**Hand-over after the visit to a forestry implement maker that sells through farm-machinery dealers**

Their customers thin their own woods with a farm tractor, and climb down to chain every stem. They want a log skidding grapple for the rear three-point hitch. From the seat, the driver picks up a stem, turns it, lifts its butt and drags it to the road.

What it must do:
- Carry 1000 kg where the grapple hangs, with the jolts of rough ground.
- Open to at least 900 mm, and also hold a single 150 mm stem.
- Close within 3 s.
- Turn the stem under power to any angle: 700 N m, about 40 rpm.
- Give way by at least 45° to either side when a stem pulls askew.
- Keep the butts away from the tractor while driving.
- Stand by itself when taken off.

What it must fit:
- Category 2 hitch to ISO 730: lower pins 28 mm at 825 mm span, top pin 25.4 mm, mast height 610 mm.
- Two double-acting tractor valves, 20 l/min, 180 bar at work and 200 bar at most. No electrics.
- Half-inch ISO 7241-A sockets, up to 1.5 m from the frame with the hitch down.
- Narrow tracks: no wider than 1300 mm with the tongs closed.
- Small tractors: no heavier than 320 kg.

It lives outdoors in mud, rain and frost, gets greased when someone remembers, and is repaired on the farm or by the dealer.

They expect to sell 150 a year. It is a middle-priced product: buyers compare prices, but won't forgive a bent frame.

The maker has a normal implement shop, with welding, machining, sheet work, assembly and painting. Around it are suppliers of forgings, castings, gears, springs, heat treatment, plating, rubber, plastics, hydraulics and standard parts.

The designer's answer:

**1. Loads from stem and track**

About 145 kg of link, rotator and tongs (an estimate) hang with the 1000 kg. I double the weight for jolts: 1145 × 9.81 × 2 = 22.5 kN at the boom's tip. A dragged stem can turn this force rearward, so I take it in the worst rearward direction, and half of it sideways. The hydraulics are checked at 200 bar.

**2. A butt plate with a long boom**

The stem's butt must meet steel, not the tractor. A 6 mm butt plate with a 10 mm toothed blade stands between 12 mm cheeks, 1160 mm wide overall. At work it leans 22°. The top of a gripped stem is then about 150 mm above the blade's edge, so the butt meets the frame.

A short boom would be lighter. But tongs open to only 900 mm already sweep a 450 mm radius, so a 400 mm boom could never turn them. The boom's tip is therefore 683 mm from the plate, measured square to it.

The top link pulls 22.5 kN × 0.93 m / 0.61 m = 34 kN. Above the boom the mast carries this alone, 435 mm below the top pin: 15 kN m / 61 400 mm³ = 245 MPa. The mast is 90 mm square tube with an 8 mm wall; the cross beam's 6 mm wall would give about 305 MPa, too near the 355 MPa yield. Tubes and a hollow boom of 8 mm sides and 6 mm webs keep the mass down.

**3. A link that swings both ways**

A rigid hanger would take the sideways 11 kN about 0.87 m below the tip, and twist the boom with 9.6 kN m. A link with two crossed pins, 260 mm apart, lets the load swing instead. No motor or brake is needed.

- Upper pin, 35 mm: 22.5 kN on two 35 mm long bushes is 9 MPa. The sideways 11 kN, 260 mm lower, raises one of them to about 35 MPa, and bends the pin at 31 kN × 30 mm / 4200 mm³ = 220 MPa.
- Lower pin, 25 mm: 11.25 kN × 27 mm / 1525 mm³ = 200 MPa in bending, and 15 MPa on its bushes. A stem that twists the rotator until it slips, at 910 N m, loads the pin at right angles to this, and raises the two to about 260 and 32 MPa. Hardened 42CrMo4 yields at about 750 MPa and suits both pins.
- Sideways, the rotator's lug meets lands in the fork at 55°. Rearward there is no stop; the stem's pull ends the swing.

The link is cast steel. Welded from plate, it would have seams across the load path in both forks.

**4. A rotator that turns endlessly and can slip**

A rack rotator has end stops. A worm drive turns endlessly but locks itself, so a stem that swings round would load its teeth. I choose a two-lobe vane motor, directly on the shaft.

- Displacement: 2 × π × (57.5² − 50.08²) × 57 mm = 286 cm³ a turn.
- Torque: 820 N m at 180 bar, an estimated 700 N m after friction.
- Speed: 12 l/min gives 42 rpm before leakage. Two 1.6 mm throttles set this flow, and use up most of the 180 bar at that speed.
- A relief valve at 200 bar lets it slip at 910 N m, friction not counted.
- A 51114 thrust bearing carries the load; bronze bushes guide the shaft.
- Eight M10 screws of class 12.9 hold the covers. 200 bar over the whole 133 mm sealed circle and the hanging load together are 38 kN a screw, against a proof load of 56 kN; preload and fatigue are still to be worked out.

The six vanes balance the oil's side forces. Spigots keep the stator round. Jaw oil goes down through the shaft, so no hose winds up. A bought rotator would also do; that price comparison is still open.

**5. One cylinder for both jaws**

Two cylinders would need twice the hoses and could close unevenly. One 63/36 cylinder with 218 mm stroke floats between the jaws' levers, and two guide bars make the jaws move together.

It pushes 56 kN at 180 bar. The lever is 48 mm closed, 67 mm at best and 26 mm fully open, so each jaw's tips get 5, 7 and 2.7 kN. Holding the doubled payload closed takes 9.8 kN × (240 + 49) mm / 48 mm = 59 kN, as the tines' slant adds 49 mm. That is 189 bar, which the shut valve has to hold: more than the 180 bar at work, and only 11 bar below the 200 bar allowed, on an assumed jolt. The real one has to be measured; if harder, it needs a larger bore.

At 200 bar, with the grip at the tips, each 35 mm pivot takes about 35 kN, or 29 MPa on its bush.

**6. Tines that pass each other**

Tips that meet can't hold a thin stem. These cross with 4 mm between their planes, and press a single stem against the head's belly plate. The 15 mm tines are 450 HB wear steel, because they scrape on stones. A tie tube joins the inner pair; on the outer pair it would hit the inner tines.

**7. Hoses through two joints**

Four 14 mm hoses run inside the boom and through the link's fork to the rear of the rotator, where a sheet guard covers their ends. As drawn, no bend is tighter than 60 mm on the centre line; 57 mm is allowed. Full swing and stroke are yet to be checked. Two short hoses feed the cylinder in rolling loops.

**8. Making 150 a year**

- Frame, boom, head, jaws and guard: S355 plate and tube, with wear plate for the tines, laser-cut, bent or sawn, then welded. This volume doesn't pay for press tools. Pivot bores are finished after welding.
- Link and rotator covers: sand cast, then machined.
- Pins, shaft, piston, gland and rod: turned. Wearing pins are hardened and ground.
- Stator: turned and milled from steel that is hard as sold, so no quench moves its cam.
- Flange: milled from a block.
- Vanes: milled from tool steel, hardened and ground.
- Bought: bushes, seals, bearing, relief valve, hoses, couplers, nipples and fasteners.

**9. Assembly and service**

1. Weld, bore and paint; press in the bushes.
2. Build the cylinder.
3. Measure the rotator's bearing and pocket, and grind the shim to leave 0.04 mm under the rotor. Fit shaft and vanes, stator and top cover, then pin on the flange.
4. Put the flange bolts into the head. Pin on the inner jaw, the guide bars and the outer jaw.
5. Bolt on the rotator, then pin in the cylinder.
6. Pin on the link, and hang the unit from the boom.
7. Lay the hoses, grease, bleed and test.

The swinging joints have grease nipples. One pin and four hose ends free the whole grapple from the boom.

**10. Check against the brief**

- 1000 kg: to be tested with a proof lift. The sums above leave little room in the cylinder, and don't cover the boom, its welds or the frame's fatigue, which must be calculated first.
- Opening 900 mm: met, about 1040 mm between the tips.
- Stem of 150 mm: met, down to about 121 mm.
- Closing in 3 s: met with warm oil; 0.68 l at 20 l/min takes 2 s. In frost it is to be tested.
- 700 N m and 40 rpm: each to be tested, as they depend on friction and leakage. Both at once: missed. The throttles leave the full torque only for starting and creeping, and 40 rpm only for a light load. Point 2 below must cure this.
- Any angle: partly met. The rotator has no end stop, and closed tongs, sweeping 370 mm, clear the frame. But at the working lean a gripped stem lies level with the blade, so an end longer than about 400 mm can't pass the frame. Open tongs sweep about 620 mm, and at the working lean the blade is only some 420 mm from the axis. The driver must first let out the top link by another 14°, which works from the seat only with a hydraulic top link; the tongs then clear the blade. Both valves are taken, so point 3 below must cure this.
- Side swing 45°: met, 55°.
- Butts kept off the tractor: met by plate and blade at the working lean. With the top link let out to turn, a stem's top is only 19 mm above the blade's edge, and can slip under; point 3 must end this.
- Standing alone: met, on blade, leg (332 mm ahead of it) and closed tongs (255 mm behind); to be checked again, as points 2 and 3 below change how far the parked tongs reach down.
- Hitch: met, with the given pins, span and mast height.
- Supply: met, with two valves and no electrics, if one valve has a float position, which the buyer is to be asked.
- Sockets at 1.5 m: the plugs match. Hoses of an estimated 1.75 to 1.9 m, to be tried on a tractor; the jaws' two keep only about 1.5 m ahead of the plate, without slack, and must be longer.
- Width 1300 mm: met, 1160 mm.
- Mass 320 kg: estimated at 270 to 290 kg without the changes below, which add to it; to be weighed with them.
- Mud, rain, frost and rare greasing: not shown. Paint, zinc and seals are there; the wear of dry bushes is to be tested.
- Repair: pins and hoses need only hand tools; who grinds a new rotator shim is to be settled.
- Middle price: not costed; to be done before release.

Weak spots still open: the tips are weak when wide open, so longer levers are to be tried. The driver must set the rotator's valve to float while skidding; a bypass that spares him this has to be designed.

The worst one: the cylinder has no check valve, so a burst hose releases the stem.

What comes next, none of it in the model below yet:

1. The cylinder gets a pilot-operated check valve, right on its closing port with no hose between. It stands taller than the banjo there, and needs a pilot pipe from the opening port. Room for both, and the loops of the two short hoses round them, have to be worked out over the whole stroke.
2. Pressure-compensated flow regulators replace the throttles, and a taller stator makes up for their loss and the hoses'. Its height has to be worked out, and the lower link pin checked for the higher slip torque; 20 l/min / 40 rpm = 500 cm³ a turn is the limit, which may prove too little with the 14 mm hoses.
3. The boom's tip moves more than 620 − 420 = 200 mm further from the blade, which takes a stronger mast and lightens the tractor's front wheels; the load left on them is to be checked on a small tractor. The buyer is asked whether long stem ends must pass the frame too.

All three hold up the release.

design.py (build123d, millimetres) builds the pieces and their assembly, and ends with product, the parts list, where each made piece names the folder of its shop programs. Its other words: bodies: what moves as one, the first standing still; joins: how the copies of a body hold; joints: a tree, each at 0 in the pose drawn; stops: copies that meet at the end of a range; loops: pins that close a linkage; followers: pushed along until they touch; springs: their two ends; cables: drawn only; order: each copy with the way it comes from, and how far; show: about six seconds of the product at work; stands: false if it is held, hung or bolted down; bends: pressed aside as the other moves; part_of: the larger machine; carries: the load of its use; yearly: how many are made in a year; spec: the ratings, loads, sizes and flows of such a product; drives: what moves each axis; tools: tool points with their payload. Part 1 of 4:

FILE: design.py
"""Three-point-hitch log skidding grapple: butt plate, gooseneck boom, pendulum link, vane rotator and bypass tongs."""
import functools
import math

from build123d import *


# Frame. Its sizes are u (toward the tractor) and w (up the butt plate), from the blade's lower edge.
LEAN = 32  # parked, the frame leans toward the tractor
WORK_TILT = 10  # at work the top link takes so much off the lean: the hitch then stands upright, and the plate is behind the stem's butt
INNER_W = 1136  # between the cheeks
FACE_U, PLATE_T, PLATE_R, PLATE_FOOT, PLATE_FLAT = -72, 6, 13, 138, 295
LIP_ANGLE, LIP_FLAT, NOTCH_W = 25, 46, 440
STRIP_H, STRIP_T = 40, 8
BLADE_T, BLADE_H, TOOTH_PITCH, TOOTH_DEPTHS = 10, 175, 56.5, (16, 16, 16, 16, 16, 16, 16, 16, 11, 6)
BLADE_HOLE, BLADE_HOLE_W, BLADE_HOLES_X = 18, 83, (105, 205, 305, 405, 505)
CHEEK_T, CHEEK_U = 12, -84
CHEEK_BACK = ((CHEEK_U, 470), (-66, 512), (-38, 505), (36, 275), (36, 165), (4, 40))  # the rear edge
HORN_W, HORN_H = 115, 111
BEAM, BEAM_WALL, BEAM_R = 90, 6, 12  # the cross beam; the mast has the same outside
MAST_H, MAST_WALL, CAP_T = 615, 8, 6  # above the boom the mast alone carries the top link's pull, so its wall is thicker than the cross beam's
BRACE, BRACE_WALL, BRACE_R, BRACE_RISE = 45, 4, 7, 225
LOWER_AT, HITCH_SPAN, HITCH_MAST = Vector(130, 430), 825, 610  # ISO 730 category 2; parked, the lower pins stand 296 above the ground
LOWER_PIN_D, LOWER_HOLE, LOWER_GAP, LOWER_LUG_T = 28, 28.7, 50, 15  # ISO 730 category 2
TOP_PIN_D, TOP_HOLE, TOP_GAP, TOP_LUG_T = 25.4, 25.9, 52, 12  # ISO 730 category 2
LUG_R, LOOSE_HEAD, LOOSE_TIP, LOOSE_PLAY, CLIP_PLAY = 40, 10, 14, 0.3, 1.2
LUG_TOE, LOWER_ROOT, TOP_ROOT = 12, 95, 200  # the lugs' roots on the plate and on the mast
LEG_L, LEG_W, LEG_STOW = 650, 660, 360  # parking leg, of the same tube as the braces
SLEEVE, SLEEVE_WALL, SLEEVE_R, SLEEVE_L, SLEEVE_HOLE_Z, SLEEVE_DROP = 50, 2, 4, 190, 25, 125
FOOT, FOOT_T, LEG_PIN_D, LEG_HOLE = 120, 6, 20, 20.5
CATCH_D, CATCH_L, CATCH_WALL = 10, 60, 2  # ISO 8752 spring pin; it lands on the sleeve when the parking holes are in line
R_CLIP = {LOWER_PIN_D: (6, 118, 6.5), TOP_PIN_D: (5, 97, 5.5), LEG_PIN_D: (4, 78, 4.5)}  # DIN 11024, for each pin: wire, length and cross hole
DRAIN_D, DRAIN_Z = 10, 14  # at the foot of mast and boom
BRACE_L = BRACE_RISE * math.sqrt(2)
BEAM_U, BEAM_W = FACE_U + PLATE_T + BEAM / 2, BLADE_H + BEAM / 2
PLATE_BEND = PLATE_R + PLATE_T
PLATE_UP = ((PLATE_FLAT, LIP_ANGLE, PLATE_R), (LIP_FLAT, 0, 0))
PLATE_DOWN = ((0, 90, PLATE_R), (-BLADE_T - FACE_U - PLATE_BEND, 0, 0))

# Boom
TIP = Vector(-755, 727)  # the pendulum's upper pin
SIDE_T, WEB_T, BACK_PROUD, BELLY_PROUD, SIDE_LAP = 8, 6, 9, 6, 38
NOSE_ANGLE, NOSE_AHEAD, NOSE_UP, NOSE_L = 56, 40, 54, 105  # NOSE_UP: from the pin to the inside of the back
BACK_R, BACK_TURN = 184, 92
BELLY_FROM, BELLY_ANGLE, BELLY_L, BELLY_R, BELLY_TURN = Vector(48, -1), 24, 50, 130, 74
TIP_CHEEK_L, NOSE_LIP, CHIN = 55, 12, (38, -21)  # the boss lies in a saddle that is open below, from the lip to the chin
WINDOW_AT, WINDOW_L, WINDOW_H = Vector(-145, 552), 140, 36  # the hoses leave the boom here
TRIM_T, TRIM_LAP = 2.5, 8  # rubber on the edge that they bend round
BOSS_D, BOSS_L, WELD_PLAY = 60, 126, 0.4
TWIN_L, TWIN_W, TWIN_H, TWIN_PITCH, TWIN_COVER, TWIN_HOLE = 53, 30, 13, 29, 3, 9  # half of a twin hose clamp, DIN 3015-3 group 2D
BRACKET_T, BRACKET_ON, TWIN_OUT, TWIN_AT, M8_DRILL = 12, 12, 48, (-27, 27), 6.8  # BRACKET_ON: down the boom from the window's middle

# Pendulum link
LINK_L, EAR_GAP, EAR_OUT, EAR_R = 260, 132, 87, 35
FORK_GAP, FORK_OUT, FORK_R, FORK_ROOF, SWING = 79, 60, 41, 44, 55
EAR_PADS, FORK_PADS, THRUST_PAD_R, PAD_STOCK = 127, 74, 25, 3  # between the milled thrust pads in both forks
YOKE_Z, YOKE_DISH, WAIST = 126, 10, ((43, 38), (52, 82))
SHOULDER_Z, SLOPE_Z, EAR_Z = 118, 82, 144
POCKET_W, POCKET_D, POCKET_Z = 52, 60, 96  # cored out above the fork
STOCK, DRAFT, CAST_R, LEAD_IN = 2, 1, 6, 0.8  # machining stock, draft, edge radius and chamfer of the castings
KEEPER_T, UPPER_KEEPER_ARM, LOWER_KEEPER_ARM, LOWER_KEEPER_R = 6, 62, 54, 35
KEEPER_TAP, KEEPER_DRILLED, M10_DRILL, M10_HOLE = 15, 18, 8.5, 11

# Headed pins: bore, length under the head, head diameter and height, flat from the axis, thread, its pitch and length, grease outlet under the head
BUSH_PRESS = 0.05  # the bushes are s6 outside and their seats H7
PIN_PLAY, END_PLAY, GREASE_D, WELL_D, WELL_DEEP = 0.05, 0.3, 4, 20, 11
NIPPLE_D, NIPPLE_PITCH, NIPPLE_DRILL, NIPPLE_TAP = 8, 1, 7, 8
UPPER_PIN = dict(bore=35, grip=2 * EAR_OUT + END_PLAY, head=46, high=10, flat=18, thread=24, pitch=2, tail=36, outlet=62, well=True)
LOWER_PIN = dict(bore=25, grip=2 * FORK_OUT + END_PLAY, head=34, high=10, flat=13, thread=20, pitch=1.5, tail=30, outlet=58, well=True)

# Rotator. Its heights are from the pendulum's lower pin.
BODY_D, LUG_TOP_R, LUG_FLANK, LUG_T, LUG_BORE = 172, 40, 20, 73, 28
BLOCK_W, BLOCK_FRONT, BLOCK_Z, BLOCK_R = 120, 58, -44, 22
RIM_Z, PAD_Z, PAD_R, COVER_Z = -75, -68, 11, -100
STATOR_H, STATOR_D = 45, 140  # between the covers
SPIGOT_D, SPIGOT_H, SPIGOT_PLAY, SPIGOT_LEAD, SHOULDER_GAP = 136, 6, 0.04, 0.5, 0.3  # both ends of the stator sit in the covers, which keep it round under pressure
CAM_R, CAM_LOW, CAM_ANGLE, CAM_BLEND = 57.5, 50.08, 70, 20  # 286 cm3 a turn
STATOR_Z, CAM_H = COVER_Z - STATOR_H, STATOR_H + 2 * SPIGOT_H
ROOF_Z, FLOOR_Z = COVER_Z + SPIGOT_H, STATOR_Z - SPIGOT_H  # the faces between which the rotor runs
BOTTOM_RIM, BOTTOM_H, CONE_D, CONE_END = 30, 57, 128, 100
SCALLOP_R, SCALLOP_DEEP, SCALLOP_H = 45, 7, 22
BODY_SCREWS, SCREW_R, SCREW_L, SCREW_TAP, SCREW_DRILLED = 8, 76, 90, 17.5, 20.5
DOWEL_D, DOWEL_L, DOWEL_AT, DOWEL_DEEP, DOWEL_PROUD = 6, 35, (12, 55.5), 7, 6.5  # two lie end to end in each of the stator's holes, so neither can wander
DOWEL_HOLE = 6.1  # in the covers: the spigots centre the stator, and the dowels, which are pressed into it, only clock it
KIDNEY_ANGLE, KIDNEY_SPAN, KIDNEY_R, KIDNEY_W, KIDNEY_DEEP, FEED_D = 52, 31, 52, 6, 6, 6  # the wall between a kidney and the oil groove bears the full pressure from either side
ROOT_PORT_R, ROOT_PORT_SPAN = 34, 20  # a second arc vents the slots' roots, so that the vanes move freely on the ramps; the land between both arcs holds the vanes down
TONGUE_W = 5  # it joins the two arcs, and is narrower than a vane, which so can't rise into it
BYPASS_R, BYPASS_W, MOUTH_W, MOUTH_ANGLE, MOUTH_SPAN = 61, 3, 11, 46, 12  # a groove in each cover, roofed by the stator, joins two opposite ramps
ORING_D, ORING_CORD, ORING_GROOVE, ORING_DEEP = 128, 2, 2.7, 1.5
JOURNAL_D, JOURNAL_Z, CHAMBER_Z, LAND_PLAY = 50, -39, -37, 0.2
JOURNAL_BUSH_L, JOURNAL_BUSH_WALL, JOURNAL_BUSH_SUNK = 15, 2.5, 0.5
SWIVEL_GROOVE, SWIVEL_H, SWIVEL_Z = 57.5, 3.2, (-76, -62, -48)  # each jaw line has a seal above and below it, so its pressure doesn't load the thrust bearing
GALLERIES, GALLERY_H = {"open": -67.4, "close": -53.4}, 6.4
WEEP_D, WEEP_Z = 4, -40  # vents the room over the shaft
PORT_D, PORT_PITCH, PORT_DRILL, PORT_TAP, PORT_DEEP, OIL_D = 16.66, 1.337, 15.25, 12.5, 15, 6  # G 3/8
PORTS = {"left": (-46, -58), "open": (-18, -67), "close": (18, -57), "right": (46, -58)}  # on the block's rear face
DROP_AT, BLEED_Z = (41, 33), -57  # the drops lead from the outer ports to the rear kidneys
BLEED_SEAT, BLEED_SPOT, BLEED_TAP, BLEED_DRILLED, BLEED_D, BLEED_RISE = 55, 25, 13, 16, 3, 2.2
ROTOR_D, SHAFT_D, SHAFT_END, FACE_PLAY, THRUST_PLAY, RUN_PLAY = 100, 70, -258, 0.03, 0.04, 0.06  # THRUST_PLAY: under the rotor
VANES, VANE_T, VANE_W, VANE_TIP, SLOT_ROOT = 6, 8, 18, 3, 30  # an even number, so that the oil's side forces cancel
NOTCH_WIDE, NOTCH_DEEP, NOTCH_R, NOTCH_PITCH, SPRING_D, SPRING_WIRE, SPRING_FREE, SPRING_COILS = 8, 6, 2, 18, 6, 0.6, 28, 13  # the notches stay 4 mm inside the rotor
SEAT_D, SEAT_R = 6.5, 23  # the springs' seats in the slots' floors
DUCT_D, DUCT_TOP_X, DUCT_TOP_DEEP, DUCT_LOW_X, DUCT_LOW_DEEP, PLUG_D, PLUG_L, PLUG_TAP = 12.5, 14, 120, 22, 112, 14, 8, 10.5  # jaw oil
THRUST_OD, THRUST_H, THRUST_POCKET = 95, 18, 96  # the housing washer is free to centre itself on the balls
SHIM_OD, SHIM_BORE, SHIM_T = 94, 76, 1.5  # each shim is ground to suit its bearing and pocket as measured, to give THRUST_PLAY
MAIN_GROOVE, MAIN_SEAL_H, MAIN_SEAL_Z, V_RING_OD, V_RING_H = 81, 4.2, 48.2, 86, 5  # the last two are the V-ring's recess
FLANGE_Z, FLANGE_T, FLANGE_BOLTS, FLANGE_HOLE, LOBE_R, FLANGE_SIDE, FLANGE_BLEND = -260, 25, 140, 17, 22, 74, 40
HUB_D, HUB_H, CROSS_D, CROSS_Z, CROSS_SEAT, SLIT = 140, 54, 25, 30, 66, 6
CLAMP_X, CLAMP_Z, CLAMP_SEAT, CLAMP_L, CLAMP_WELL, CLAMP_HOLE = 45, 39, 40, 80, 20, 13
CLAMP_TAP, CLAMP_DRILLED, HEAD_WELL, CLIP_WELL = CLAMP_L + 3, CLAMP_L + 6, 32, 42
GUARD_T, GUARD_W, GUARD_FRONT, GUARD_BACK, GUARD_LIP, GUARD_R = 4, 204, 42, 168, 24, 5
BAND_W, BAND_H, BAND_FRONT, BAND_R, BAND_RETURN, BAND_RELIEF = 200, 110, 68, 8, 30, 42
GUARD_BENDS = ((GUARD_W / 2 - GUARD_R - GUARD_T, -90, GUARD_R), (GUARD_LIP, 0, 0))
BAND_BACK = GUARD_BACK - 6
BAND_BENDS = ((BAND_W / 2 - BAND_R - GUARD_T, 90, BAND_R), (BAND_BACK - BAND_FRONT - 2 * (BAND_R + GUARD_T), 90, BAND_R), (BAND_RETURN, 0, 0))

# Tongs. A jaw's sizes are from its pivot, x outward.
PIVOT_X, PIVOT_DROP = 240, 240  # from the middle of the flange's face
HEAD_HALF, HEAD_T, HEAD_EAR, HEAD_LOW, HEAD_TOP_X, HEAD_KNEE, HEAD_KEEL = 120, 10, 38, -46, 97, (143, 186), 147
TOP_T, TOP_R, TOP_HOLE_D, SHOULDER_ANGLE, SHOULDER_L, SCOOP_R, SCOOP_DEEP = 12, 20, 100, 46, 62, 300, 14
TOP_BENDS = ((87, -SHOULDER_ANGLE, TOP_R), (SHOULDER_L, 0, 0))
BELLY_T, BELLY_HALF, BELLY_SLOT_X = 6, 140, -20
PIVOT_D, PIVOT_SEAT, HEAD_BOSS_L = 35, 39, 35
TINE_T, TINE_EYE, TINE_HEEL, TINE_TIP_R = 15, 42, 49, 4
TINE_HOLLOW, TINE_HOLLOW_R = (-318, 64), 248
TINE_BELLY, TINE_OUT, TINE_IN = (-245, -256), ((-455, -202), (-531, -110)), ((-15, -189), (80, -93))
TINE_TOOTH, TINE_TOOTH_R = (-100, -94), 34
TUBE_AT, TUBE_D, TUBE_WALL, TUBE_PROUD = (42, -62), 65, 8, 3
TIE_AT, TIE_D, TIE_WALL = (-245, -214), 40, 5
CRANK_AT, GUIDE_AT, CRANK_D, CRANK_SEAT = (47, 48), (-62, -26), 30, 34
LEVER_T, LEVER_EYE, LEVER_HUB, LEVER_HEEL, SIDE_PLAY = 12, 30, 34, 45, 1
BAR_T, BAR_EYE, BAR_WIDE, BAR_NARROW, BAR_NIPPLE = 15, 29, 40, 26, 210
EYE_D, EYE_L, EYE_FLAT = 55, 94, 23
STOP_L, STOP_W, STOP_T = 30, 10, 8
INNER_LEVER_Y = EYE_L / 2 + SIDE_PLAY
BAR_Y = INNER_LEVER_Y + LEVER_T + SIDE_PLAY
OUTER_LEVER_Y = BAR_Y + BAR_T + SIDE_PLAY
HEAD_BOSS_Y = OUTER_LEVER_Y + LEVER_T + SIDE_PLAY
INNER_TINE_Y = HEAD_BOSS_Y + HEAD_BOSS_L + SIDE_PLAY
OUTER_TINE_Y = INNER_TINE_Y + TINE_T + 4
SPACER_BORE, SPACER_L = PIVOT_D + 0.3, OUTER_TINE_Y - INNER_TINE_Y
BAR_RUN = Vector(-PIVOT_X - GUIDE_AT[0], GUIDE_AT[1]) - Vector(PIVOT_X + CRANK_AT[0], CRANK_AT[1])
BAR_L = BAR_RUN.length
INNER_JAW_PIN = dict(bore=PIVOT_D, grip=INNER_TINE_Y + TINE_T - INNER_LEVER_Y + END_PLAY, head=46, high=8, flat=18, thread=20, pitch=1.5, tail=30, outlet=33, well=False)
OUTER_JAW_PIN = dict(INNER_JAW_PIN, grip=OUTER_TINE_Y + TINE_T - INNER_LEVER_Y + END_PLAY, outlet=52)
BASE_PIN_L, ROD_PIN_L, END_TAP, END_DRILLED = 2 * (OUTER_LEVER_Y + LEVER_T) - 0.2, 2 * (INNER_LEVER_Y + LEVER_T) - 0.2, 23, 28
# Pins held by a DIN 471 ring: bore, length to the groove, head diameter and height, groove diameter and width
GUIDE_PIN = dict(bore=CRANK_D, grip=OUTER_LEVER_Y + LEVER_T - INNER_LEVER_Y + 2 * END_PLAY, head=38, high=5, groove=28.6, wide=1.6)
CROSS_PIN = dict(bore=CROSS_D, grip=2 * CROSS_SEAT + END_PLAY, head=29, high=6, groove=23.9, wide=1.3)
CLIP_END = 4.5
DISH_D, DISH_DEEP = 22, 1  # in the cross pin's head

# Cylinder, 63/36 x 218. Its lengths are from the base pin
BORE, BARREL_D, ROD_D, STROKE = 63, 75, 36, 218
EXTENDED = 2 * (PIVOT_X + CRANK_AT[0])
BASE_T, BASE_SPIGOT, BARREL_L = 10, 4, 286
VEE_DEEP, VEE_HALF = 5, 3  # the base is butt-welded through the whole wall, with its spigot as the backing
PISTON_L, PISTON_NECK, PISTON_NECK_D, PISTON_AF, PISTON_FLAT, PISTON_THREAD, PISTON_PITCH = 32, 13, 46, 41, 11, 22, 1.5
ROD_SPIGOT, PISTON_RECESS, PISTON_ORING = 3, (25.2, 3.1), (21.5, 2)  # the O-ring that shuts the way along the piston's thread
PISTON_RING, PISTON_SEAL = (16.5, 4, 59.9), (23, 4.2, 52)  # grooves: start, width, root; the seal's is to ISO 7425-1
GLAND_NOSE, GLAND_NOSE_D, GLAND_COLLAR, GLAND_THREAD, GLAND_PITCH, GLAND_THREAD_L, RELIEF = 5, 50, 6, 68, 1.5, 13, 3.15
GLAND_ORING, GLAND_CORD, ROD_SEAL, WIPER = (6.5, 4.7, 59), 2.5, (19, 8, 46), (5, 44)
BACK_UP_T = 1.4  # the back-up ring lies on the O-ring's dry side, and shuts the gap between gland and barrel
BACK_UP_Z = GLAND_ORING[0] + GLAND_ORING[1] - BACK_UP_T
SPANNER_R, SPANNER_D, SPANNER_DEEP = 30, 6, 4
NECK_D, NECK_H, NECK_SEAT, NECKS, OIL_HOLES = 26, 18, 34.5, (54, 288), (50, 288)  # no seal passes over an oil hole
BARREL_FROM = EYE_FLAT + BASE_T
GLAND_FROM = BARREL_FROM + BASE_SPIGOT + PISTON_L + STROKE
GLAND_IN = BARREL_FROM + BARREL_L - GLAND_FROM
ROD_L, ROD_TAIL = EXTENDED - EYE_FLAT - GLAND_FROM, PISTON_L - 2  # drawn in, the rod stands 8 out of the gland, clear of its eye's 6 mm fillet weld

SQUEEZE, SEAL_PLAY = 0.15, 0.3  # of all sliding seals

# Hoses and their ends
HOSE_D, HOSE_PITCH, HOSE_R = 14, 17, 60  # the hose may be bent to 50 inside, which is 57 on its centre line
HOSE_UNDER, HOSE_NOSE, HOSE_CROWN = 9, (-103, 65), (214, 150)  # under the boom's back; its corners round the boss and in the crown, as place along the nose and radius
JAW_ELBOW_TURN, ROD_BANJO_TURN = 37, 205
JAW_LOOPS = ((35, (-110, -70, 100), 110), (90, (160, -30, 156), 95))  # each jaw hose's corners: ahead of the banjo, in the head, ahead of the elbow
SEAL_T, ADAPTOR_HEX, STUD_L, ELBOW_RISE, ELBOW_REACH, BANJO_H, BANJO_REACH, COUPLER_L = 2, 8, 12, 37, 54, 17, 85, 95
ADAPTOR_BORE, THROTTLE_D = 9, 1.6  # two throttles hold the rotator to 40 rpm
VALVE_X, VALVE_W, VALVE_PAD_T = 330, 370, 12  # the rotator's relief valve sits behind the butt plate
VALVE_L, VALVE_WIDE, VALVE_T, VALVE_PITCH, VALVE_BOLTS = 80, 70, 30, 34, (-30, 30)
LOOP_X, LOOP_Y, LOOP_Z, LOOP_R = -450, 1060, 13.5, 90  # the hoses reach the tractor's rear sockets with the hitch down; parked, they lie in a loop behind the plate
LANES = [VALVE_PITCH * place for place in (0, 2, 3, 1)]  # of each hose, from the inside of that loop
JAW_LINES, JAW_LANDING_Y, JAW_COUPLER_X, ROTATOR_COUPLER_Y = (1, 2), 880, -300, 760

HEXAGONS = {8: (13, 5.3), 10: (16, 6.4), 16: (24, 10)}  # ISO 4017: across flats, head
CAPS = {10: (16, 8), 12: (18, 10)}  # ISO 4762: head, key
LOCK_NUTS = {16: (24, 14.8, 19.6), 20: (30, 18, 24), 24: (36, 21.5, 28.7)}  # of full height: across flats, hexagon, overall
SPRING_WASHER = (18.1, 11.1, 2.2)  # DIN 127 B for M10, pressed flat: outside, bore, thickness
UP = (Align.CENTER, Align.CENTER, Align.MIN)
DOWN = (Align.CENTER, Align.CENTER, Align.MAX)


def polar(length, angle):
    return Vector(length * math.cos(math.radians(angle)), length * math.sin(math.radians(angle)))


def facing(at, way, x_dir=None):
    """A place whose z axis points that way."""
    return Plane(origin=at, x_dir=x_dir, z_dir=way).location


def run(start, heading, steps):
    """Straights and arcs, each step (length, turn, radius): their edges, and where they end."""
    edges, at = [], Vector(start)
    for length, turn, radius in steps:
        if length:
            edges.append(Edge.make_line(at, at := at + polar(length, heading)))
        if turn:
            side = math.copysign(90, turn)
            centre = at + polar(radius, heading + side)
            edges.append(Edge.make_three_point_arc(at, centre + polar(radius, heading - side + turn / 2), at := centre + polar(radius, heading - side + turn)))
            heading += turn
    return edges, at


def fold_side(steps, thick, level, way=1):
    """One face of folded plate, from the origin to the right (way 1) or left (-1); the steps give inside radii, and a positive turn folds up."""
    return run((0, level), 90 - 90 * way, [(length, turn * way, radius + (thick - level if turn > 0 else level)) for length, turn, radius in steps])


def folded(thick, right, left=()):
    """The section of folded plate, on the XZ plane."""
    with BuildSketch(Plane.XZ) as section:
        with BuildLine():
            for steps, way in ((right, 1), (left, -1)):
                (under, a), (over, b) = fold_side(steps, thick, 0, way), fold_side(steps, thick, thick, way)
                add([*under, *over, Edge.make_line(a, b)])
        make_face()
    return section.sketch


def belt(*circles):
    """The outline round circles (centre, radius), which are listed anticlockwise."""
    touch = []
    for (a, ra), (b, rb) in zip(circles, circles[1:] + circles[:1]):
        d = Vector(b) - Vector(a)
        touch.append(math.degrees(math.atan2(d.Y, d.X) - math.acos((ra - rb) / d.length)))
    with BuildSketch() as outline:
        with BuildLine():
            for k, (centre, r) in enumerate(circles):
                following, rf = circles[(k + 1) % len(circles)]
                CenterArc(centre, r, touch[k - 1], (touch[k] - touch[k - 1]) % 360)
                Line(Vector(centre) + polar(r, touch[k]), Vector(following) + polar(rf, touch[k]))
        make_face()
    return outline.sketch


def plate(outline, thick, holes=()):
    """Flat plate with round holes (centre, diameter)."""
    with BuildPart() as part:
        extrude(outline, amount=thick, dir=(0, 0, 1))
        for centre, d in holes:
            with Locations(centre):
                Hole(d / 2)
    return part.part


def turned(profile):
    """A round piece from its half section (radius, z)."""
    with BuildPart() as part:
        with BuildSketch(Plane.XZ):
            Polygon(*profile, align=None)
        revolve(axis=Axis.Z)
    return part.part


def sleeve_profile(outside, bore, length, edge=1.0):
    """Half section of a sleeve with a lead-in at every edge."""
    r, b = outside / 2, bore / 2
    return [(b + edge, 0), (r - edge, 0), (r, edge), (r, length - edge), (r - edge, length), (b + edge, length), (b, length - edge), (b, edge)]


def ring(outside, bore, thick):
    with BuildPart() as part:
        Cylinder(outside / 2, thick, align=UP)
        Hole(bore / 2)
    return part.part


def box_tube(size, wall, radius, length):
    with BuildPart() as tube:
        with BuildSketch():
            RectangleRounded(size, size, radius)
            RectangleRounded(size - 2 * wall, size - 2 * wall, radius - wall, mode=Mode.SUBTRACT)
        extrude(amount=length)
    return tube.part


def led_in_bore(d, length):
    """What a bore with a lead-in at both ends takes away, about z = 0."""
    r, half = d / 2, length / 2
    return turned([(0, -half), (r + LEAD_IN, -half), (r, LEAD_IN - half), (r, half - LEAD_IN), (r + LEAD_IN, half), (0, half)])


def drilled_hole(d, deep):
    """What a carbide drill takes away under z = 0."""
    return turned([(0, 0), (d / 2, 0), (d / 2, -deep), (0, -deep - d / 2 * math.tan(math.radians(20)))])


def tapped(thread, deep, drill, drilled):
    """What a tapped hole takes away under z = 0."""
    return turned([(0, 0), (thread / 2, 0), (thread / 2, -deep), (drill / 2, -deep), (drill / 2, -drilled), (0, -drilled)])


# ---------------------------------------------------------------- frame

NOTCH_X, NOTCH_WIDTH = NOTCH_W - PLATE_FOOT - PLATE_BEND, BEAM + 2 * SIDE_T + 1


def make_butt_plate():
    with BuildPart() as part:
        extrude(folded(PLATE_T, PLATE_UP, PLATE_DOWN), amount=INNER_W / 2, both=True)
        with Locations((NOTCH_X, 0, 0)):  # mast and boom pass through the lip
            Box(100, NOTCH_WIDTH, 100, align=(Align.MIN, Align.CENTER, Align.CENTER), mode=Mode.SUBTRACT)
    return part.part


def make_wear_strip():
    with BuildPart() as part:
        Box(STRIP_T, STRIP_H, INNER_W)
    return part.part


def make_blade():
    with BuildPart() as part:
        with BuildSketch():
            Rectangle(INNER_W, BLADE_H, align=(Align.CENTER, Align.MIN))
            for k in range(1 - len(TOOTH_DEPTHS), len(TOOTH_DEPTHS)):  # notches that bite on a stem
                x, deep = k * TOOTH_PITCH, TOOTH_DEPTHS[abs(k)]
                Polygon((x - deep, 0), (x + deep, 0), (x, deep), align=None, mode=Mode.SUBTRACT)
            with Locations([(side * x, BLADE_HOLE_W) for x in BLADE_HOLES_X for side in (-1, 1)]):  # for a bolt-on edge
                Circle(BLADE_HOLE / 2, mode=Mode.SUBTRACT)
        extrude(amount=BLADE_T)
    return part.part


def make_cheek():
    with BuildPart() as part:
        with BuildSketch() as outline:
            Polygon((FACE_U, CHEEK_BACK[-1][1]), (FACE_U, PLATE_FOOT), (CHEEK_U, PLATE_FOOT), *CHEEK_BACK, align=None)
            fillet([v for v in outline.vertices() if v.Y > PLATE_FOOT or v.X > 0], 10)
        extrude(amount=CHEEK_T, dir=(0, 0, 1))
    return part.part


def make_horn():
    """Hook at the plate's lower corner that keeps a stem from sliding off; the origin is its upper outer corner."""
    with BuildPart() as part:
        with BuildSketch() as outline:
            with BuildLine():
                Polyline((-62, -HORN_H + 16), (-56, -HORN_H), (0, -HORN_H), (0, 0), (-HORN_W, 0), (-HORN_W, -6))
                ThreePointArc((-HORN_W, -6), (-62, -32), (-30, -76))
                Line((-30, -76), (-62, -HORN_H + 16))
            make_face()
            fillet(outline.vertices().sort_by_distance((0, -HORN_H))[0], 20)
            fillet([outline.vertices().sort_by_distance(p)[0] for p in ((-62, -HORN_H + 16), (-56, -HORN_H), (-30, -76))], 6)
        extrude(amount=FACE_U - CHEEK_U, dir=(0, 0, 1))
    return part.part


def make_cross_beam():
    return box_tube(BEAM, BEAM_WALL, BEAM_R, INNER_W)


def make_mast():
    with BuildPart() as mast:
        add(box_tube(BEAM, MAST_WALL, BEAM_R, MAST_H))
        with Locations(facing((0, BEAM / 2, DRAIN_Z), (0, 1, 0))):
            Hole(DRAIN_D / 2, 2 * MAST_WALL)
    return mast.part


def tube_cap(size, wall, radius):
    """It covers half of the wall, and leaves the rest for the weld."""
    with BuildPart() as part:
        with BuildSketch():
            RectangleRounded(size - wall, size - wall, radius - wall / 2)
        extrude(amount=CAP_T)
    return part.part


def make_mast_cap():
    return tube_cap(BEAM, MAST_WALL, BEAM_R)


def make_brace():
    with BuildPart() as part:
        with Locations((0, 0, -BRACE)):
            add(box_tube(BRACE, BRACE_WALL, BRACE_R, BRACE_L + 2 * BRACE))
        split(bisect_by=Plane((0, 0, 0), z_dir=(1, 0, 1)), keep=Keep.TOP)
        split(bisect_by=Plane((0, 0, BRACE_L), z_dir=(-1, 0, 1)), keep=Keep.BOTTOM)
    return part.part


TOP_AT = LOWER_AT + polar(HITCH_MAST, 90 + LEAN - WORK_TILT)


def hitch_lug(eye, root, thick, hole):
    """From its root, whose points on the frame are listed anticlockwise, to an eye; the origin is on the pin."""
    root = [Vector(p) - eye for p in root]
    first, last = (polar(LUG_R, math.degrees(math.atan2(p.Y, p.X) + side * math.acos(LUG_R / p.length))) for p, side in ((root[0], -1), (root[-1], 1)))
    with BuildSketch() as outline:
        with BuildLine():
            Polyline(first, *root, last)
            TangentArc(last, first, tangent=last - root[-1])
        make_face()
    return plate(outline.sketch, thick, [((0, 0), hole)])


def make_lower_lug():
    """It stands on the butt plate's back, and wraps the cross beam."""
    back, face, top, low = BEAM_U - BEAM / 2, BEAM_U + BEAM / 2, BLADE_H + BEAM, BLADE_H + BEAM_R
    return hitch_lug(LOWER_AT, [(back, top + LOWER_ROOT), (back, top + BEAM_R), (back + BEAM_R, top), (face, top), (face, low), (face + LUG_TOE, low)], LOWER_LUG_T, LOWER_HOLE)


def make_top_lug():
    """It wraps the head of the mast."""
    back, face, top = BEAM_U - BEAM / 2, BEAM_U + BEAM / 2 - BEAM_R, BLADE_H + BEAM + MAST_H + CAP_T
    return hitch_lug(TOP_AT, [(back - LUG_TOE, top - TOP_ROOT), (back, top - TOP_ROOT), (back, top), (face, top), (face, top + LUG_TOE)], TOP_LUG_T, TOP_HOLE)


def make_valve_pad():
    with BuildSketch() as outline:
        RectangleRounded(VALVE_L, VALVE_WIDE, 4)
    return plate(outline.sketch, VALVE_PAD_T, [((x, 0), 8) for x in VALVE_BOLTS])


# Loose pins: diameter, width of what they pass through
LOWER_HITCH_PIN = (LOWER_PIN_D, LOWER_GAP + 2 * LOWER_LUG_T)
TOP_HITCH_PIN = (TOP_PIN_D, TOP_GAP + 2 * TOP_LUG_T)
LEG_PIN = (LEG_PIN_D, SLEEVE)


def clip_at(d, span):
    return LOOSE_PLAY + span + CLIP_PLAY + R_CLIP[d][0] / 2


def loose_pin_profile(d, span):
    r, end = d / 2, -clip_at(d, span) - LOOSE_TIP
    return [(0, end), (r - 2, end), (r, end + 4), (r, 0), (r + 3.5, 0), (r + 4, 0.5), (r + 4, LOOSE_HEAD - 1), (r + 3, LOOSE_HEAD), (0, LOOSE_HEAD)]


def loose_pin(d, span):
    with BuildPart() as pin:
        add(turned(loose_pin_profile(d, span)))
        with Locations(facing((0, 0, -clip_at(d, span)), (1, 0, 0))):
            Hole(R_CLIP[d][2] / 2)
    return pin.part


def make_lower_hitch_pin():
    return loose_pin(*LOWER_HITCH_PIN)


def make_top_hitch_pin():
    return loose_pin(*TOP_HITCH_PIN)


def make_leg_pin():
    return loose_pin(*LEG_PIN)


FRAME = Pos(0, -(TIP.X * math.cos(math.radians(LEAN)) + TIP.Y * math.sin(math.radians(LEAN))), 0) * Rot(-LEAN, 0, 0)


def on_frame(x, at):
    """A point of the frame, (u, w) at x, as it is parked."""
    return (FRAME * Pos(x, *tuple(at)[:2])).position


LEG_AT = on_frame(-(BEAM + SLEEVE) / 2, (BEAM_U, LEG_W))
LEG_PIN_Z = round(LEG_AT.Z) - SLEEVE_DROP + SLEEVE_HOLE_Z
LEG_HOLES = (LEG_PIN_Z - FOOT_T, LEG_PIN_Z - FOOT_T - LEG_STOW)
CATCH_Z = LEG_PIN_Z - SLEEVE_HOLE_Z + SLEEVE_L + CATCH_D / 2


def pinned_tube(size, wall, radius, length, heights):
    with BuildPart() as part:
        add(box_tube(size, wall, radius, length))
        with Locations([facing((0, 0, z), (0, 1, 0)) for z in heights]):
            Hole(LEG_HOLE / 2)
    return part.part


def make_leg_sleeve():
    return pinned_tube(SLEEVE, SLEEVE_WALL, SLEEVE_R, SLEEVE_L, [SLEEVE_HOLE_Z])


def make_parking_leg():
    with BuildPart() as leg:
        add(pinned_tube(BRACE, BRACE_WALL, BRACE_R, LEG_L, LEG_HOLES))
        with Locations(facing((0, 0, CATCH_Z - FOOT_T), (0, 1, 0))):
            Hole(CATCH_D / 2)
    return leg.part


def make_leg_cap():
    return tube_cap(BRACE, BRACE_WALL, BRACE_R)


def make_leg_foot():
    with BuildPart() as part:
        with BuildSketch():
            RectangleRounded(FOOT, FOOT, 15)
            Circle(DRAIN_D / 2, mode=Mode.SUBTRACT)  # drain
        extrude(amount=FOOT_T)
    return part.part


# ---------------------------------------------------------------- boom

def at_nose(along, across):
    return TIP + polar(along, NOSE_ANGLE) + polar(across, NOSE_ANGLE + 90)


def boom_steps(start, heading, straight, turn, radius, end_u):
    """A straight, an arc, and the straight that carries on to end_u."""
    bend = (straight, -turn, radius)
    return bend, ((end_u - run(start, heading, [bend])[1].X) / math.cos(math.radians(heading - turn)), 0, 0)


MAST_U = BEAM_U - BEAM / 2
BACK_FROM, BELLY_START = at_nose(-NOSE_AHEAD, NOSE_UP), TIP + BELLY_FROM
BACK_STEPS = boom_steps(BACK_FROM, NOSE_ANGLE, NOSE_L, BACK_TURN, BACK_R, MAST_U - WEB_T * math.sin(math.radians(BACK_TURN - NOSE_ANGLE)))
BELLY_STEPS = boom_steps(BELLY_START, BELLY_ANGLE, BELLY_L, BELLY_TURN, BELLY_R, FACE_U - WEB_T * math.sin(math.radians(BELLY_TURN - BELLY_ANGLE)))


def make_boom_side():
    rise = WEB_T + BACK_PROUD
    nose = at_nose(-NOSE_AHEAD, NOSE_UP + rise)
    back, back_end = run(nose, NOSE_ANGLE, boom_steps(nose, NOSE_ANGLE, NOSE_L, BACK_TURN, BACK_R + rise, MAST_U + SIDE_LAP))
    throat = BELLY_START + polar(BELLY_L, BELLY_ANGLE) + polar(BELLY_PROUD, BELLY_ANGLE - 90)
    belly, belly_end = run(throat, BELLY_ANGLE, boom_steps(throat, BELLY_ANGLE, 0, BELLY_TURN, BELLY_R - BELLY_PROUD, FACE_U))
    with BuildPart() as part:
        with BuildSketch() as outline:
            with BuildLine():
                add(back + belly)
                Polyline(back_end, (back_end.X, NOTCH_W + 1), (FACE_U, NOTCH_W + 1), belly_end)
                Polyline(nose, at_nose(-NOSE_AHEAD, NOSE_LIP), TIP, TIP + polar(*CHIN), throat)
            make_face()
            fillet(outline.vertices().sort_by_distance(nose)[0], 12)
            with Locations(TIP):
                Circle((BOSS_D + WELD_PLAY) / 2, mode=Mode.SUBTRACT)
            with Locations(WINDOW_AT):
                SlotOverall(WINDOW_L, WINDOW_H, rotation=NOSE_ANGLE - BACK_TURN, mode=Mode.SUBTRACT)
        extrude(amount=SIDE_T, dir=(0, 0, 1))
    return part.part


def boom_web(steps):
    with BuildPart() as part:
        extrude(folded(WEB_T, steps), amount=BEAM / 2, both=True)
    return part.part


def make_boom_back():
    return boom_web(BACK_STEPS)


def make_boom_belly():
    end, normal = fold_side(BELLY_STEPS, WEB_T, 0)[1], polar(1, 90 - BELLY_TURN)
    with BuildPart() as belly:
        add(boom_web(BELLY_STEPS))
        with Locations(facing((end.X, 0, end.Y), (normal.X, 0, normal.Y))):  # rain that enters at the mouth leaves by this notch
            Cylinder(DRAIN_D, 3 * WEB_T, mode=Mode.SUBTRACT)
    return belly.part


def make_tip_cheek():
    with BuildPart() as part:
        with BuildSketch():
            Polygon((0, 0), polar(CHIN[0], CHIN[1] - NOSE_ANGLE), (TIP_CHEEK_L, 0), (TIP_CHEEK_L, NOSE_UP), (-NOSE_AHEAD, NOSE_UP), (-NOSE_AHEAD, NOSE_LIP), align=None)
            Circle((BOSS_D + WELD_PLAY) / 2, mode=Mode.SUBTRACT)
        extrude(amount=SIDE_T, dir=(0, 0, 1))
    return part.part


def make_clamp_bracket():
    """Shelf under the window, for two twin clamps; its edge y = 0 is welded to the boom."""
    with BuildSketch() as outline:
        Rectangle(2 * TWIN_AT[1] + TWIN_L, TWIN_OUT + TWIN_W / 2, align=(Align.CENTER, Align.MIN))
        fillet(outline.vertices().group_by(Axis.Y)[-1], 4)
    return plate(outline.sketch, BRACKET_T, [((x, TWIN_OUT), 8) for x in TWIN_AT])


def make_boom_boss():
    return turned(sleeve_profile(BOSS_D, PIVOT_SEAT, BOSS_L))


# ---------------------------------------------------------------- pendulum link

def thrust_pad(high):
    """As cast on the inside of a fork, with stock and draft on its face."""
    top = high + PAD_STOCK
    return turned([(0, -1), (THRUST_PAD_R + 5, -1), (THRUST_PAD_R - 2, top - 0.5), (0, top)])


@functools.cache
def link_blank():
    """The link as the pattern gives it, parted at y = 0; the origin is on the lower pin."""
    out, deep, top = EAR_OUT + STOCK, FORK_OUT + STOCK, LINK_L + EAR_R + 5
    with BuildPart() as blank:
        with BuildSketch(Plane.XZ) as front:
            with BuildLine():
                for side in (-1, 1):
                    Polyline([(side * x, z) for x, z in ((FORK_R, 0), *WAIST, (out, SHOULDER_Z), (out, top), (EAR_GAP / 2, top), (EAR_GAP / 2, YOKE_Z))])
                ThreePointArc((-FORK_R, 0), (0, -FORK_R), (FORK_R, 0))
                ThreePointArc((-EAR_GAP / 2, YOKE_Z), (0, YOKE_Z - YOKE_DISH), (EAR_GAP / 2, YOKE_Z))
            make_face()
            fillet([v for v in front.vertices() if -1 < v.Y < SHOULDER_Z + 1], 30)
            fillet([v for v in front.vertices() if abs(v.Y - YOKE_Z) < 0.01 and abs(v.X) < EAR_GAP / 2 + 1], 14)
        extrude(amount=deep + 1, taper=DRAFT)
        mirror(about=Plane.XZ)
        with BuildSketch(Plane.YZ) as side_view:
            with BuildLine():
                Polyline((EAR_R, LINK_L), (EAR_R, EAR_Z), (deep, SLOPE_Z), (deep, -FORK_OUT), (-deep, -FORK_OUT), (-deep, SLOPE_Z), (-EAR_R, EAR_Z), (-EAR_R, LINK_L))
                ThreePointArc((-EAR_R, LINK_L), (0, LINK_L + EAR_R), (EAR_R, LINK_L))
            make_face()
            fillet([v for v in side_view.vertices() if 0 < v.Y < LINK_L - 1], 30)
        extrude(amount=out + 1, both=True, mode=Mode.INTERSECT)
        fillet(rims(blank.part), CAST_R)
        with Locations([facing((side * EAR_GAP / 2, 0, LINK_L), (-side, 0, 0)) for side in (-1, 1)]):
            add(thrust_pad((EAR_GAP - EAR_PADS) / 2))
    return blank.part


def rims(part):
    """The edges at which two faces meet steeply."""
    faces = {}
    for face in part.faces():
        for edge in face.edges():
            faces.setdefault(edge, []).append(face)
    return [e for e, pair in faces.items() if len(pair) == 2 and pair[0].normal_at(e @ 0.5).get_angle(pair[1].normal_at(e @ 0.5)) > 30]


def fork_core(reach):
    """The room for the rotator's lug, whose flanks come to lie flat on the lands beside its roof: these are the stops of the side swing."""
    touch = polar(LUG_TOP_R, LUG_FLANK + SWING)
    end = touch + polar(reach, LUG_FLANK + SWING - 90)
    with BuildPart() as core:
        with BuildSketch(Plane.XZ):
            Circle(FORK_ROOF)
            Polygon((end.X, -reach), end, touch, (-touch.X, touch.Y), (-end.X, end.Y), (-end.X, -reach), align=None)
        extrude(amount=FORK_GAP / 2, both=True)
        with BuildPart() as pocket:
            Box(POCKET_W, POCKET_D, POCKET_Z, align=UP)
            fillet(pocket.edges(), 2 * CAST_R)
        with Locations([facing((0, side * FORK_GAP / 2, 0), (0, -side, 0)) for side in (-1, 1)]):
            add(thrust_pad((FORK_GAP - FORK_PADS) / 2), mode=Mode.SUBTRACT)
    return core.part


def make_pendulum_link():
    with BuildPart() as link:
        add(link_blank())
        add(fork_core(2 * FORK_R), mode=Mode.SUBTRACT)
        Box(2 * EAR_OUT, 2 * FORK_OUT, 4 * LINK_L, mode=Mode.INTERSECT)  # the four faced sides
        with Locations((0, 0, LINK_L)):  # the faces of the thrust pads
            Box(EAR_PADS, 2 * EAR_R, 2 * EAR_R, mode=Mode.SUBTRACT)
        Box(2 * THRUST_PAD_R + 4, FORK_PADS, 2 * THRUST_PAD_R + 4, mode=Mode.SUBTRACT)
        with Locations(facing((0, 0, LINK_L), (1, 0, 0))):
            add(led_in_bore(UPPER_PIN["bore"], 2 * EAR_OUT), mode=Mode.SUBTRACT)
        with Locations(facing((0, 0, 0), (0, 1, 0))):
            add(led_in_bore(LOWER_PIN["bore"], 2 * FORK_OUT), mode=Mode.SUBTRACT)
        with Locations(facing((EAR_OUT, 0, LINK_L - UPPER_KEEPER_ARM), (1, 0, 0)), facing((0, -FORK_OUT, LOWER_KEEPER_ARM), (0, -1, 0))):
            add(tapped(10, KEEPER_TAP, M10_DRILL, KEEPER_DRILLED), mode=Mode.SUBTRACT)
    return link.part


def keeper(pin, eye, tail, arm, screw):
    """Plate whose D-hole keeps a pin from turning."""
    with BuildSketch() as hole:
        Circle(pin["head"] / 2 + 0.25)
        with Locations((0, pin["flat"] + 0.25)):
            Rectangle(pin["head"], pin["head"], align=(Align.CENTER, Align.MIN), mode=Mode.SUBTRACT)
    with BuildPart() as part:
        add(plate(belt(((0, 0), eye), ((0, arm), tail)), KEEPER_T, [((0, screw), M10_HOLE)]))
        extrude(hole.sketch, amount=KEEPER_T, mode=Mode.SUBTRACT)
    return part.part


def make_upper_keeper():
    return keeper(UPPER_PIN, EAR_R, 18, UPPER_KEEPER_ARM, UPPER_KEEPER_ARM)


def make_lower_keeper():
    return keeper(LOWER_PIN, LOWER_KEEPER_R, LOWER_KEEPER_R, LOWER_KEEPER_ARM - 14, LOWER_KEEPER_ARM)


def thread_root(thread, pitch):
    return thread / 2 - 0.7 * pitch


def headed_pin_profile(bore, grip, head, high, thread, pitch, tail, **_):
    """The head bears at z = 0; the thread runs out under the washer."""
    r, root, end = (bore - PIN_PLAY) / 2, thread_root(thread, pitch), -grip - tail
    return [(0, end), (root, end), (thread / 2, end + 0.7 * pitch), (thread / 2, -grip), (r - 0.5, -grip), (r, -grip + 1.5),
            (r, 0), (head / 2, 0), (head / 2, high - 1), (head / 2 - 1, high), (0, high)]


def nipple_seat(pin):
    return pin["high"] - WELL_DEEP * pin["well"]


def well_d(pin):
    return min(WELL_D, pin["bore"] - 9)


def headed_pin(pin):
    seat = nipple_seat(pin)
    with BuildPart() as part:
        add(turned(headed_pin_profile(**pin)))
        with Locations((0, pin["flat"], 0)):
            Box(pin["head"], pin["head"], pin["high"], align=(Align.CENTER, Align.MIN, Align.MIN), mode=Mode.SUBTRACT)
        with Locations((0, 0, seat)):  # grease way
            add(tapped(NIPPLE_D, NIPPLE_TAP, NIPPLE_DRILL, seat + pin["outlet"] + GREASE_D), mode=Mode.SUBTRACT)
            if pin["well"]:
                Cylinder(well_d(pin) / 2, WELL_DEEP, align=UP, mode=Mode.SUBTRACT)
        with Locations(facing((0, 0, -pin["outlet"]), (1, 0, 0))):
            Hole(GREASE_D / 2)
    return part.part


def make_upper_link_pin():
    return headed_pin(UPPER_PIN)


def make_lower_link_pin():
    return headed_pin(LOWER_PIN)


# ---------------------------------------------------------------- rotator

SEAT_Z = [(STATOR_Z + COVER_Z) / 2 + row * NOTCH_PITCH for row in (-1, 0, 1)]
SCREW_SPOTS = [polar(SCREW_R, k * 360 / BODY_SCREWS) for k in range(BODY_SCREWS)]
DOWEL_SPOTS = [Vector(side * DOWEL_AT[0], DOWEL_AT[1]) for side in (-1, 1)]
DROPS = {"left": Vector(-DROP_AT[0], DROP_AT[1]), "right": Vector(DROP_AT)}
KIDNEYS = (KIDNEY_ANGLE, 180 - KIDNEY_ANGLE, 180 + KIDNEY_ANGLE, -KIDNEY_ANGLE)
KIDNEY_ARCS = ((KIDNEY_R, KIDNEY_SPAN), (ROOT_PORT_R, ROOT_PORT_SPAN))
VANE_ANGLES = [(k + 0.5) * 360 / VANES for k in range(VANES)]
OUT_VANES, IN_VANES = (0, 2, 3, 5), (1, 4)  # on the lobes, and on the sealing arcs
UPPER_SEAT, LOWER_SEAT = (d + 2 * JOURNAL_BUSH_WALL for d in (JOURNAL_D, SHAFT_D))
POCKET_FLOOR = THRUST_PLAY - SPIGOT_H - THRUST_H - SHIM_T  # from the bottom cover's rim
FEEDS = {"open": -1, "close": 1}  # the side of the shaft on which each jaw line runs


def oil_way(name):
    """The drilling behind a port of the top cover: its x, its z and the y at which it ends."""
    x, z = PORTS[name]
    return (DROPS[name].X + math.copysign(1, x), z, DROPS[name].Y - FEED_D / 2) if name in DROPS else (x, GALLERIES[name], JOURNAL_D / 3)


def kidneys():
    with BuildSketch() as slots:
        for angle in KIDNEYS:
            for radius, span in KIDNEY_ARCS:
                SlotArc(Edge.make_three_point_arc(*(polar(radius, angle + span * part) for part in (-0.5, 0, 0.5))), KIDNEY_W)
            with Locations(polar((KIDNEY_R + ROOT_PORT_R) / 2, angle)):
                Rectangle(KIDNEY_R - ROOT_PORT_R, TONGUE_W, rotation=angle)
    return slots.sketch


def bypass_arcs(side):
    """The groove that leads one side's oil round the front to the opposite ramp, and its two mouths: each as radius, start, sweep and width."""
    start, mouth = 90 - side * (90 - MOUTH_ANGLE), BYPASS_R + (BYPASS_W - MOUTH_W) / 2
    return [(BYPASS_R, start, -side * 180, BYPASS_W), *((mouth, start + half - MOUTH_SPAN / 2, MOUTH_SPAN, MOUTH_W) for half in (0, 180))]


def bypass(side):
    with BuildSketch() as groove:
        for radius, start, sweep, wide in bypass_arcs(side):
            SlotArc(Edge.make_three_point_arc(*(polar(radius, start + sweep * part) for part in (0, 0.5, 1))), wide)
    return groove.sketch


def top_cover_blank(stock=0):
    """The casting, parted at its underside; with stock, before it is machined."""
    low, side = COVER_Z - stock, LUG_TOP_R / math.cos(math.radians(LUG_FLANK)) - BLOCK_Z * math.tan(math.radians(LUG_FLANK))
    with BuildPart() as blank:
        with BuildSketch(Plane.XY.offset(COVER_Z)):
            Circle(BODY_D / 2)
        extrude(amount=RIM_Z - COVER_Z, taper=DRAFT)
        with BuildSketch(Plane.XY.offset(COVER_Z)) as block:
            with Locations((0, -BLOCK_FRONT)):
                Rectangle(BLOCK_W + 2, BLOCK_FRONT + BODY_D / 2 + STOCK + 1, align=(Align.CENTER, Align.MIN))
            fillet(block.vertices().group_by(Axis.Y)[0], BLOCK_R)
            fillet(block.vertices().group_by(Axis.Y)[-1], CAST_R)
        extrude(amount=BLOCK_Z - COVER_Z, taper=DRAFT)
        fillet([e for e in blank.edges().filter_by_position(Axis.Z, RIM_Z - 0.01, RIM_Z + 0.01) if math.hypot(e.center().X, e.center().Y) < BODY_D / 2 - 2], CAST_R / 2)
        with BuildSketch(Plane.XY.offset(RIM_Z)):  # pads for the guard
            SlotOverall(BODY_D - 2, 2 * PAD_R)
        extrude(amount=PAD_Z - RIM_Z + stock, taper=DRAFT)
        with BuildSketch(Plane.XZ):
            with BuildLine():
                Polyline(polar(LUG_TOP_R, LUG_FLANK), (side, BLOCK_Z), (-side, BLOCK_Z), polar(LUG_TOP_R, 180 - LUG_FLANK))
                CenterArc((0, 0), LUG_TOP_R, LUG_FLANK, 180 - 2 * LUG_FLANK)
            make_face()
        extrude(amount=LUG_T / 2 + stock, both=True)
        if stock:
            extrude(blank.faces().sort_by(Axis.Z)[0], amount=COVER_Z - low)
        else:
            split(bisect_by=Plane.XZ.offset(-BODY_D / 2), keep=Keep.TOP)
    return blank.part


def top_bore_profile():
    """The stator's recess, the bush's seat, three seal grooves and the two galleries between them."""
    r, g, recess, seat, step = (JOURNAL_D + LAND_PLAY) / 2, SWIVEL_GROOVE / 2, SPIGOT_D / 2, UPPER_SEAT / 2, ROOF_Z + JOURNAL_BUSH_SUNK + JOURNAL_BUSH_L
    grooves = sorted([*((z, SWIVEL_H) for z in SWIVEL_Z), *((z - GALLERY_H / 2, GALLERY_H) for z in GALLERIES.values())])
    return [(0, COVER_Z), (recess + SPIGOT_LEAD, COVER_Z), (recess, COVER_Z + SPIGOT_LEAD), (recess, ROOF_Z), (seat + SPIGOT_LEAD, ROOF_Z), (seat, ROOF_Z + SPIGOT_LEAD), (seat, step), (r, step),
            *(p for z, h in grooves for p in ((r, z), (g, z), (g, z + h), (r, z + h))), (r, CHAMBER_Z), (0, CHAMBER_Z)]

def make_top_cover():
    back = BODY_D / 2
    with BuildPart() as cover:
        add(top_cover_blank())
        add(turned(top_bore_profile()), mode=Mode.SUBTRACT)
        for outline in (kidneys(), bypass(1)):
            extrude(Pos(0, 0, ROOF_Z) * outline, amount=KIDNEY_DEEP, dir=(0, 0, 1), mode=Mode.SUBTRACT)
        with Locations((0, 0, ROOF_Z)):
            add(ring(ORING_D + 2 * ORING_GROOVE, ORING_D, ORING_DEEP), mode=Mode.SUBTRACT)
            with Locations(DOWEL_SPOTS):
                Cylinder(DOWEL_HOLE / 2, DOWEL_DEEP, align=UP, mode=Mode.SUBTRACT)
        for name, (x, z) in PORTS.items():
            with Locations(facing((x, back, z), (0, 1, 0))):
                add(tapped(PORT_D, PORT_TAP, PORT_DRILL, PORT_DEEP), mode=Mode.SUBTRACT)
            x, z, end = oil_way(name)
            with Locations(facing((x, end, z), (0, 1, 0))):
                Cylinder(OIL_D / 2, back - end, align=UP, mode=Mode.SUBTRACT)
        for name, p in DROPS.items():
            with Locations((p.X, p.Y, ROOF_Z)):
                Cylinder(FEED_D / 2, PORTS[name][1] - ROOF_Z, align=UP, mode=Mode.SUBTRACT)
        with Locations([facing((p.X, p.Y, COVER_Z), (0, 0, -1)) for p in SCREW_SPOTS if abs(p.Y) > 1]):
            add(tapped(10, SCREW_TAP, M10_DRILL, SCREW_DRILLED), mode=Mode.SUBTRACT)
        with Locations([p for p in SCREW_SPOTS if abs(p.Y) < 1]):  # tapped through, for the guard as well
            Hole(5)
        with Locations(facing((0, -BLEED_SEAT, BLEED_Z), (0, -1, 0))):  # bleed screw of the closing line
            add(tapped(10, BLEED_TAP, M10_DRILL, BLEED_DRILLED), mode=Mode.SUBTRACT)
            Cylinder(BLEED_SPOT / 2, 5, align=UP, mode=Mode.SUBTRACT)
        for d, z in ((BLEED_D, BLEED_Z + BLEED_RISE), (WEEP_D, WEEP_Z)):
            with Locations(facing((0, 0, z), (0, -1, 0))):
                Cylinder(d / 2, BLEED_SEAT, align=UP, mode=Mode.SUBTRACT)
        with Locations(facing((0, 0, 0), (0, 1, 0))):
            add(led_in_bore(LUG_BORE, LUG_T), mode=Mode.SUBTRACT)
    return cover.part


def cam_outline(stock=0, run_out=0):
    """Two lobes on the x axis, joined to the sealing arcs by straight ramps; before the arcs are ground, stock on them runs out into the ramps."""
    crest = CAM_ANGLE - math.degrees(math.acos(CAM_LOW / CAM_R))
    foot, angle = CAM_LOW / math.cos(math.radians(run_out)), CAM_ANGLE - run_out
    with BuildSketch() as cam:
        with BuildLine():
            for half in (0, 180):
                CenterArc((0, 0), CAM_R, half - crest, 2 * crest)
                ThreePointArc(polar(foot, half + angle), polar(CAM_LOW - stock, half + 90), polar(foot, half + 180 - angle))
                for side in (-1, 1):
                    Line(polar(CAM_R, half + side * crest), polar(foot, half + side * angle))
        make_face()
        fillet([v for v in cam.vertices() if Vector(v).length > CAM_R - 0.1], CAM_BLEND)
    return cam.sketch


def stator_profile(bore):
    spigot, shoulder = (SPIGOT_D - SPIGOT_PLAY) / 2, SPIGOT_H + SHOULDER_GAP
    half = [(bore / 2, 0), (spigot - SPIGOT_LEAD, 0), (spigot, SPIGOT_LEAD), (spigot, shoulder), (STATOR_D / 2, shoulder)]
    return [*half, *((r, CAM_H - z) for r, z in reversed(half))]


def make_stator():
    with BuildPart() as stator:
        add(turned(stator_profile(0)))
        extrude(cam_outline(), amount=CAM_H, dir=(0, 0, 1), mode=Mode.SUBTRACT)
        with Locations(DOWEL_SPOTS):
            Hole(DOWEL_D / 2)
    return stator.part


def bottom_cover_profile():
    """From its rim at z = 0 down: the stator's recess, bearing pocket, bush's seat, main seal's groove and V-ring's recess."""
    r, recess, pocket, seat, seal, v = (d / 2 for d in (SHAFT_D + LAND_PLAY, SPIGOT_D, THRUST_POCKET, LOWER_SEAT, MAIN_GROOVE, V_RING_OD))
    step = POCKET_FLOOR - JOURNAL_BUSH_SUNK - JOURNAL_BUSH_L
    return [(pocket, -SPIGOT_H - 0.3), (pocket + 0.3, -SPIGOT_H), (recess, -SPIGOT_H), (recess, -SPIGOT_LEAD), (recess + SPIGOT_LEAD, 0),
            (BODY_D / 2, 0), (BODY_D / 2, -BOTTOM_RIM), (CONE_D / 2, -BOTTOM_RIM), (CONE_END / 2, -BOTTOM_H), (v, -BOTTOM_H), (v, V_RING_H - BOTTOM_H), (r, V_RING_H - BOTTOM_H),
            (r, -MAIN_SEAL_Z), (seal, -MAIN_SEAL_Z), (seal, MAIN_SEAL_H - MAIN_SEAL_Z), (r, MAIN_SEAL_H - MAIN_SEAL_Z), (r, step),
            (seat, step), (seat, POCKET_FLOOR - SPIGOT_LEAD), (seat + SPIGOT_LEAD, POCKET_FLOOR), (pocket, POCKET_FLOOR)]


def scalloped_outline():
    with BuildSketch() as outline:
        Circle(BODY_D / 2)
        with PolarLocations(BODY_D / 2 - SCALLOP_DEEP + SCALLOP_R, BODY_SCREWS, 180 / BODY_SCREWS):
            Circle(SCALLOP_R, mode=Mode.SUBTRACT)
        fillet(outline.vertices(), 12)
    return outline.sketch


def make_bottom_cover():
    with BuildPart() as cover:
        add(turned(bottom_cover_profile()))
        with BuildSketch():
            Circle(BODY_D)
            add(scalloped_outline(), mode=Mode.SUBTRACT)
        extrude(amount=-SCALLOP_H, mode=Mode.SUBTRACT)
        extrude(Pos(0, 0, -SPIGOT_H) * bypass(-1), amount=KIDNEY_DEEP, dir=(0, 0, -1), mode=Mode.SUBTRACT)
        with Locations((0, 0, -SPIGOT_H - ORING_DEEP)):
            add(ring(ORING_D + 2 * ORING_GROOVE, ORING_D, ORING_DEEP), mode=Mode.SUBTRACT)
        with Locations(SCREW_SPOTS):
            Hole(M10_HOLE / 2)
        with Locations([(p.X, p.Y, -SPIGOT_H) for p in DOWEL_SPOTS]):
            Cylinder(DOWEL_HOLE / 2, DOWEL_DEEP, align=DOWN, mode=Mode.SUBTRACT)
    return cover.part


def make_shim():
    return ring(SHIM_OD, SHIM_BORE, SHIM_T)


def rotor_shaft_profile():
    shaft, journal, low, high = (SHAFT_D - RUN_PLAY) / 2, (JOURNAL_D - RUN_PLAY) / 2, FLOOR_Z + THRUST_PLAY, ROOF_Z - FACE_PLAY
    return [(0, SHAFT_END), (shaft - 1.5, SHAFT_END), (shaft, SHAFT_END + 4), (shaft, low), (ROTOR_D / 2, low), (ROTOR_D / 2, high),
            (journal, high), (journal, JOURNAL_Z - 3), (journal - 1, JOURNAL_Z), (0, JOURNAL_Z)]


def vane_slot():
    """A slot seen from outside, x along the shaft."""
    with BuildSketch() as slot:
        with Locations(((FLOOR_Z + ROOF_Z) / 2, 0)):
            RectangleRounded(CAM_H + VANE_T, VANE_T + RUN_PLAY, VANE_T / 2 - 0.5)  # its ends run out past both faces of the rotor
    return slot.sketch
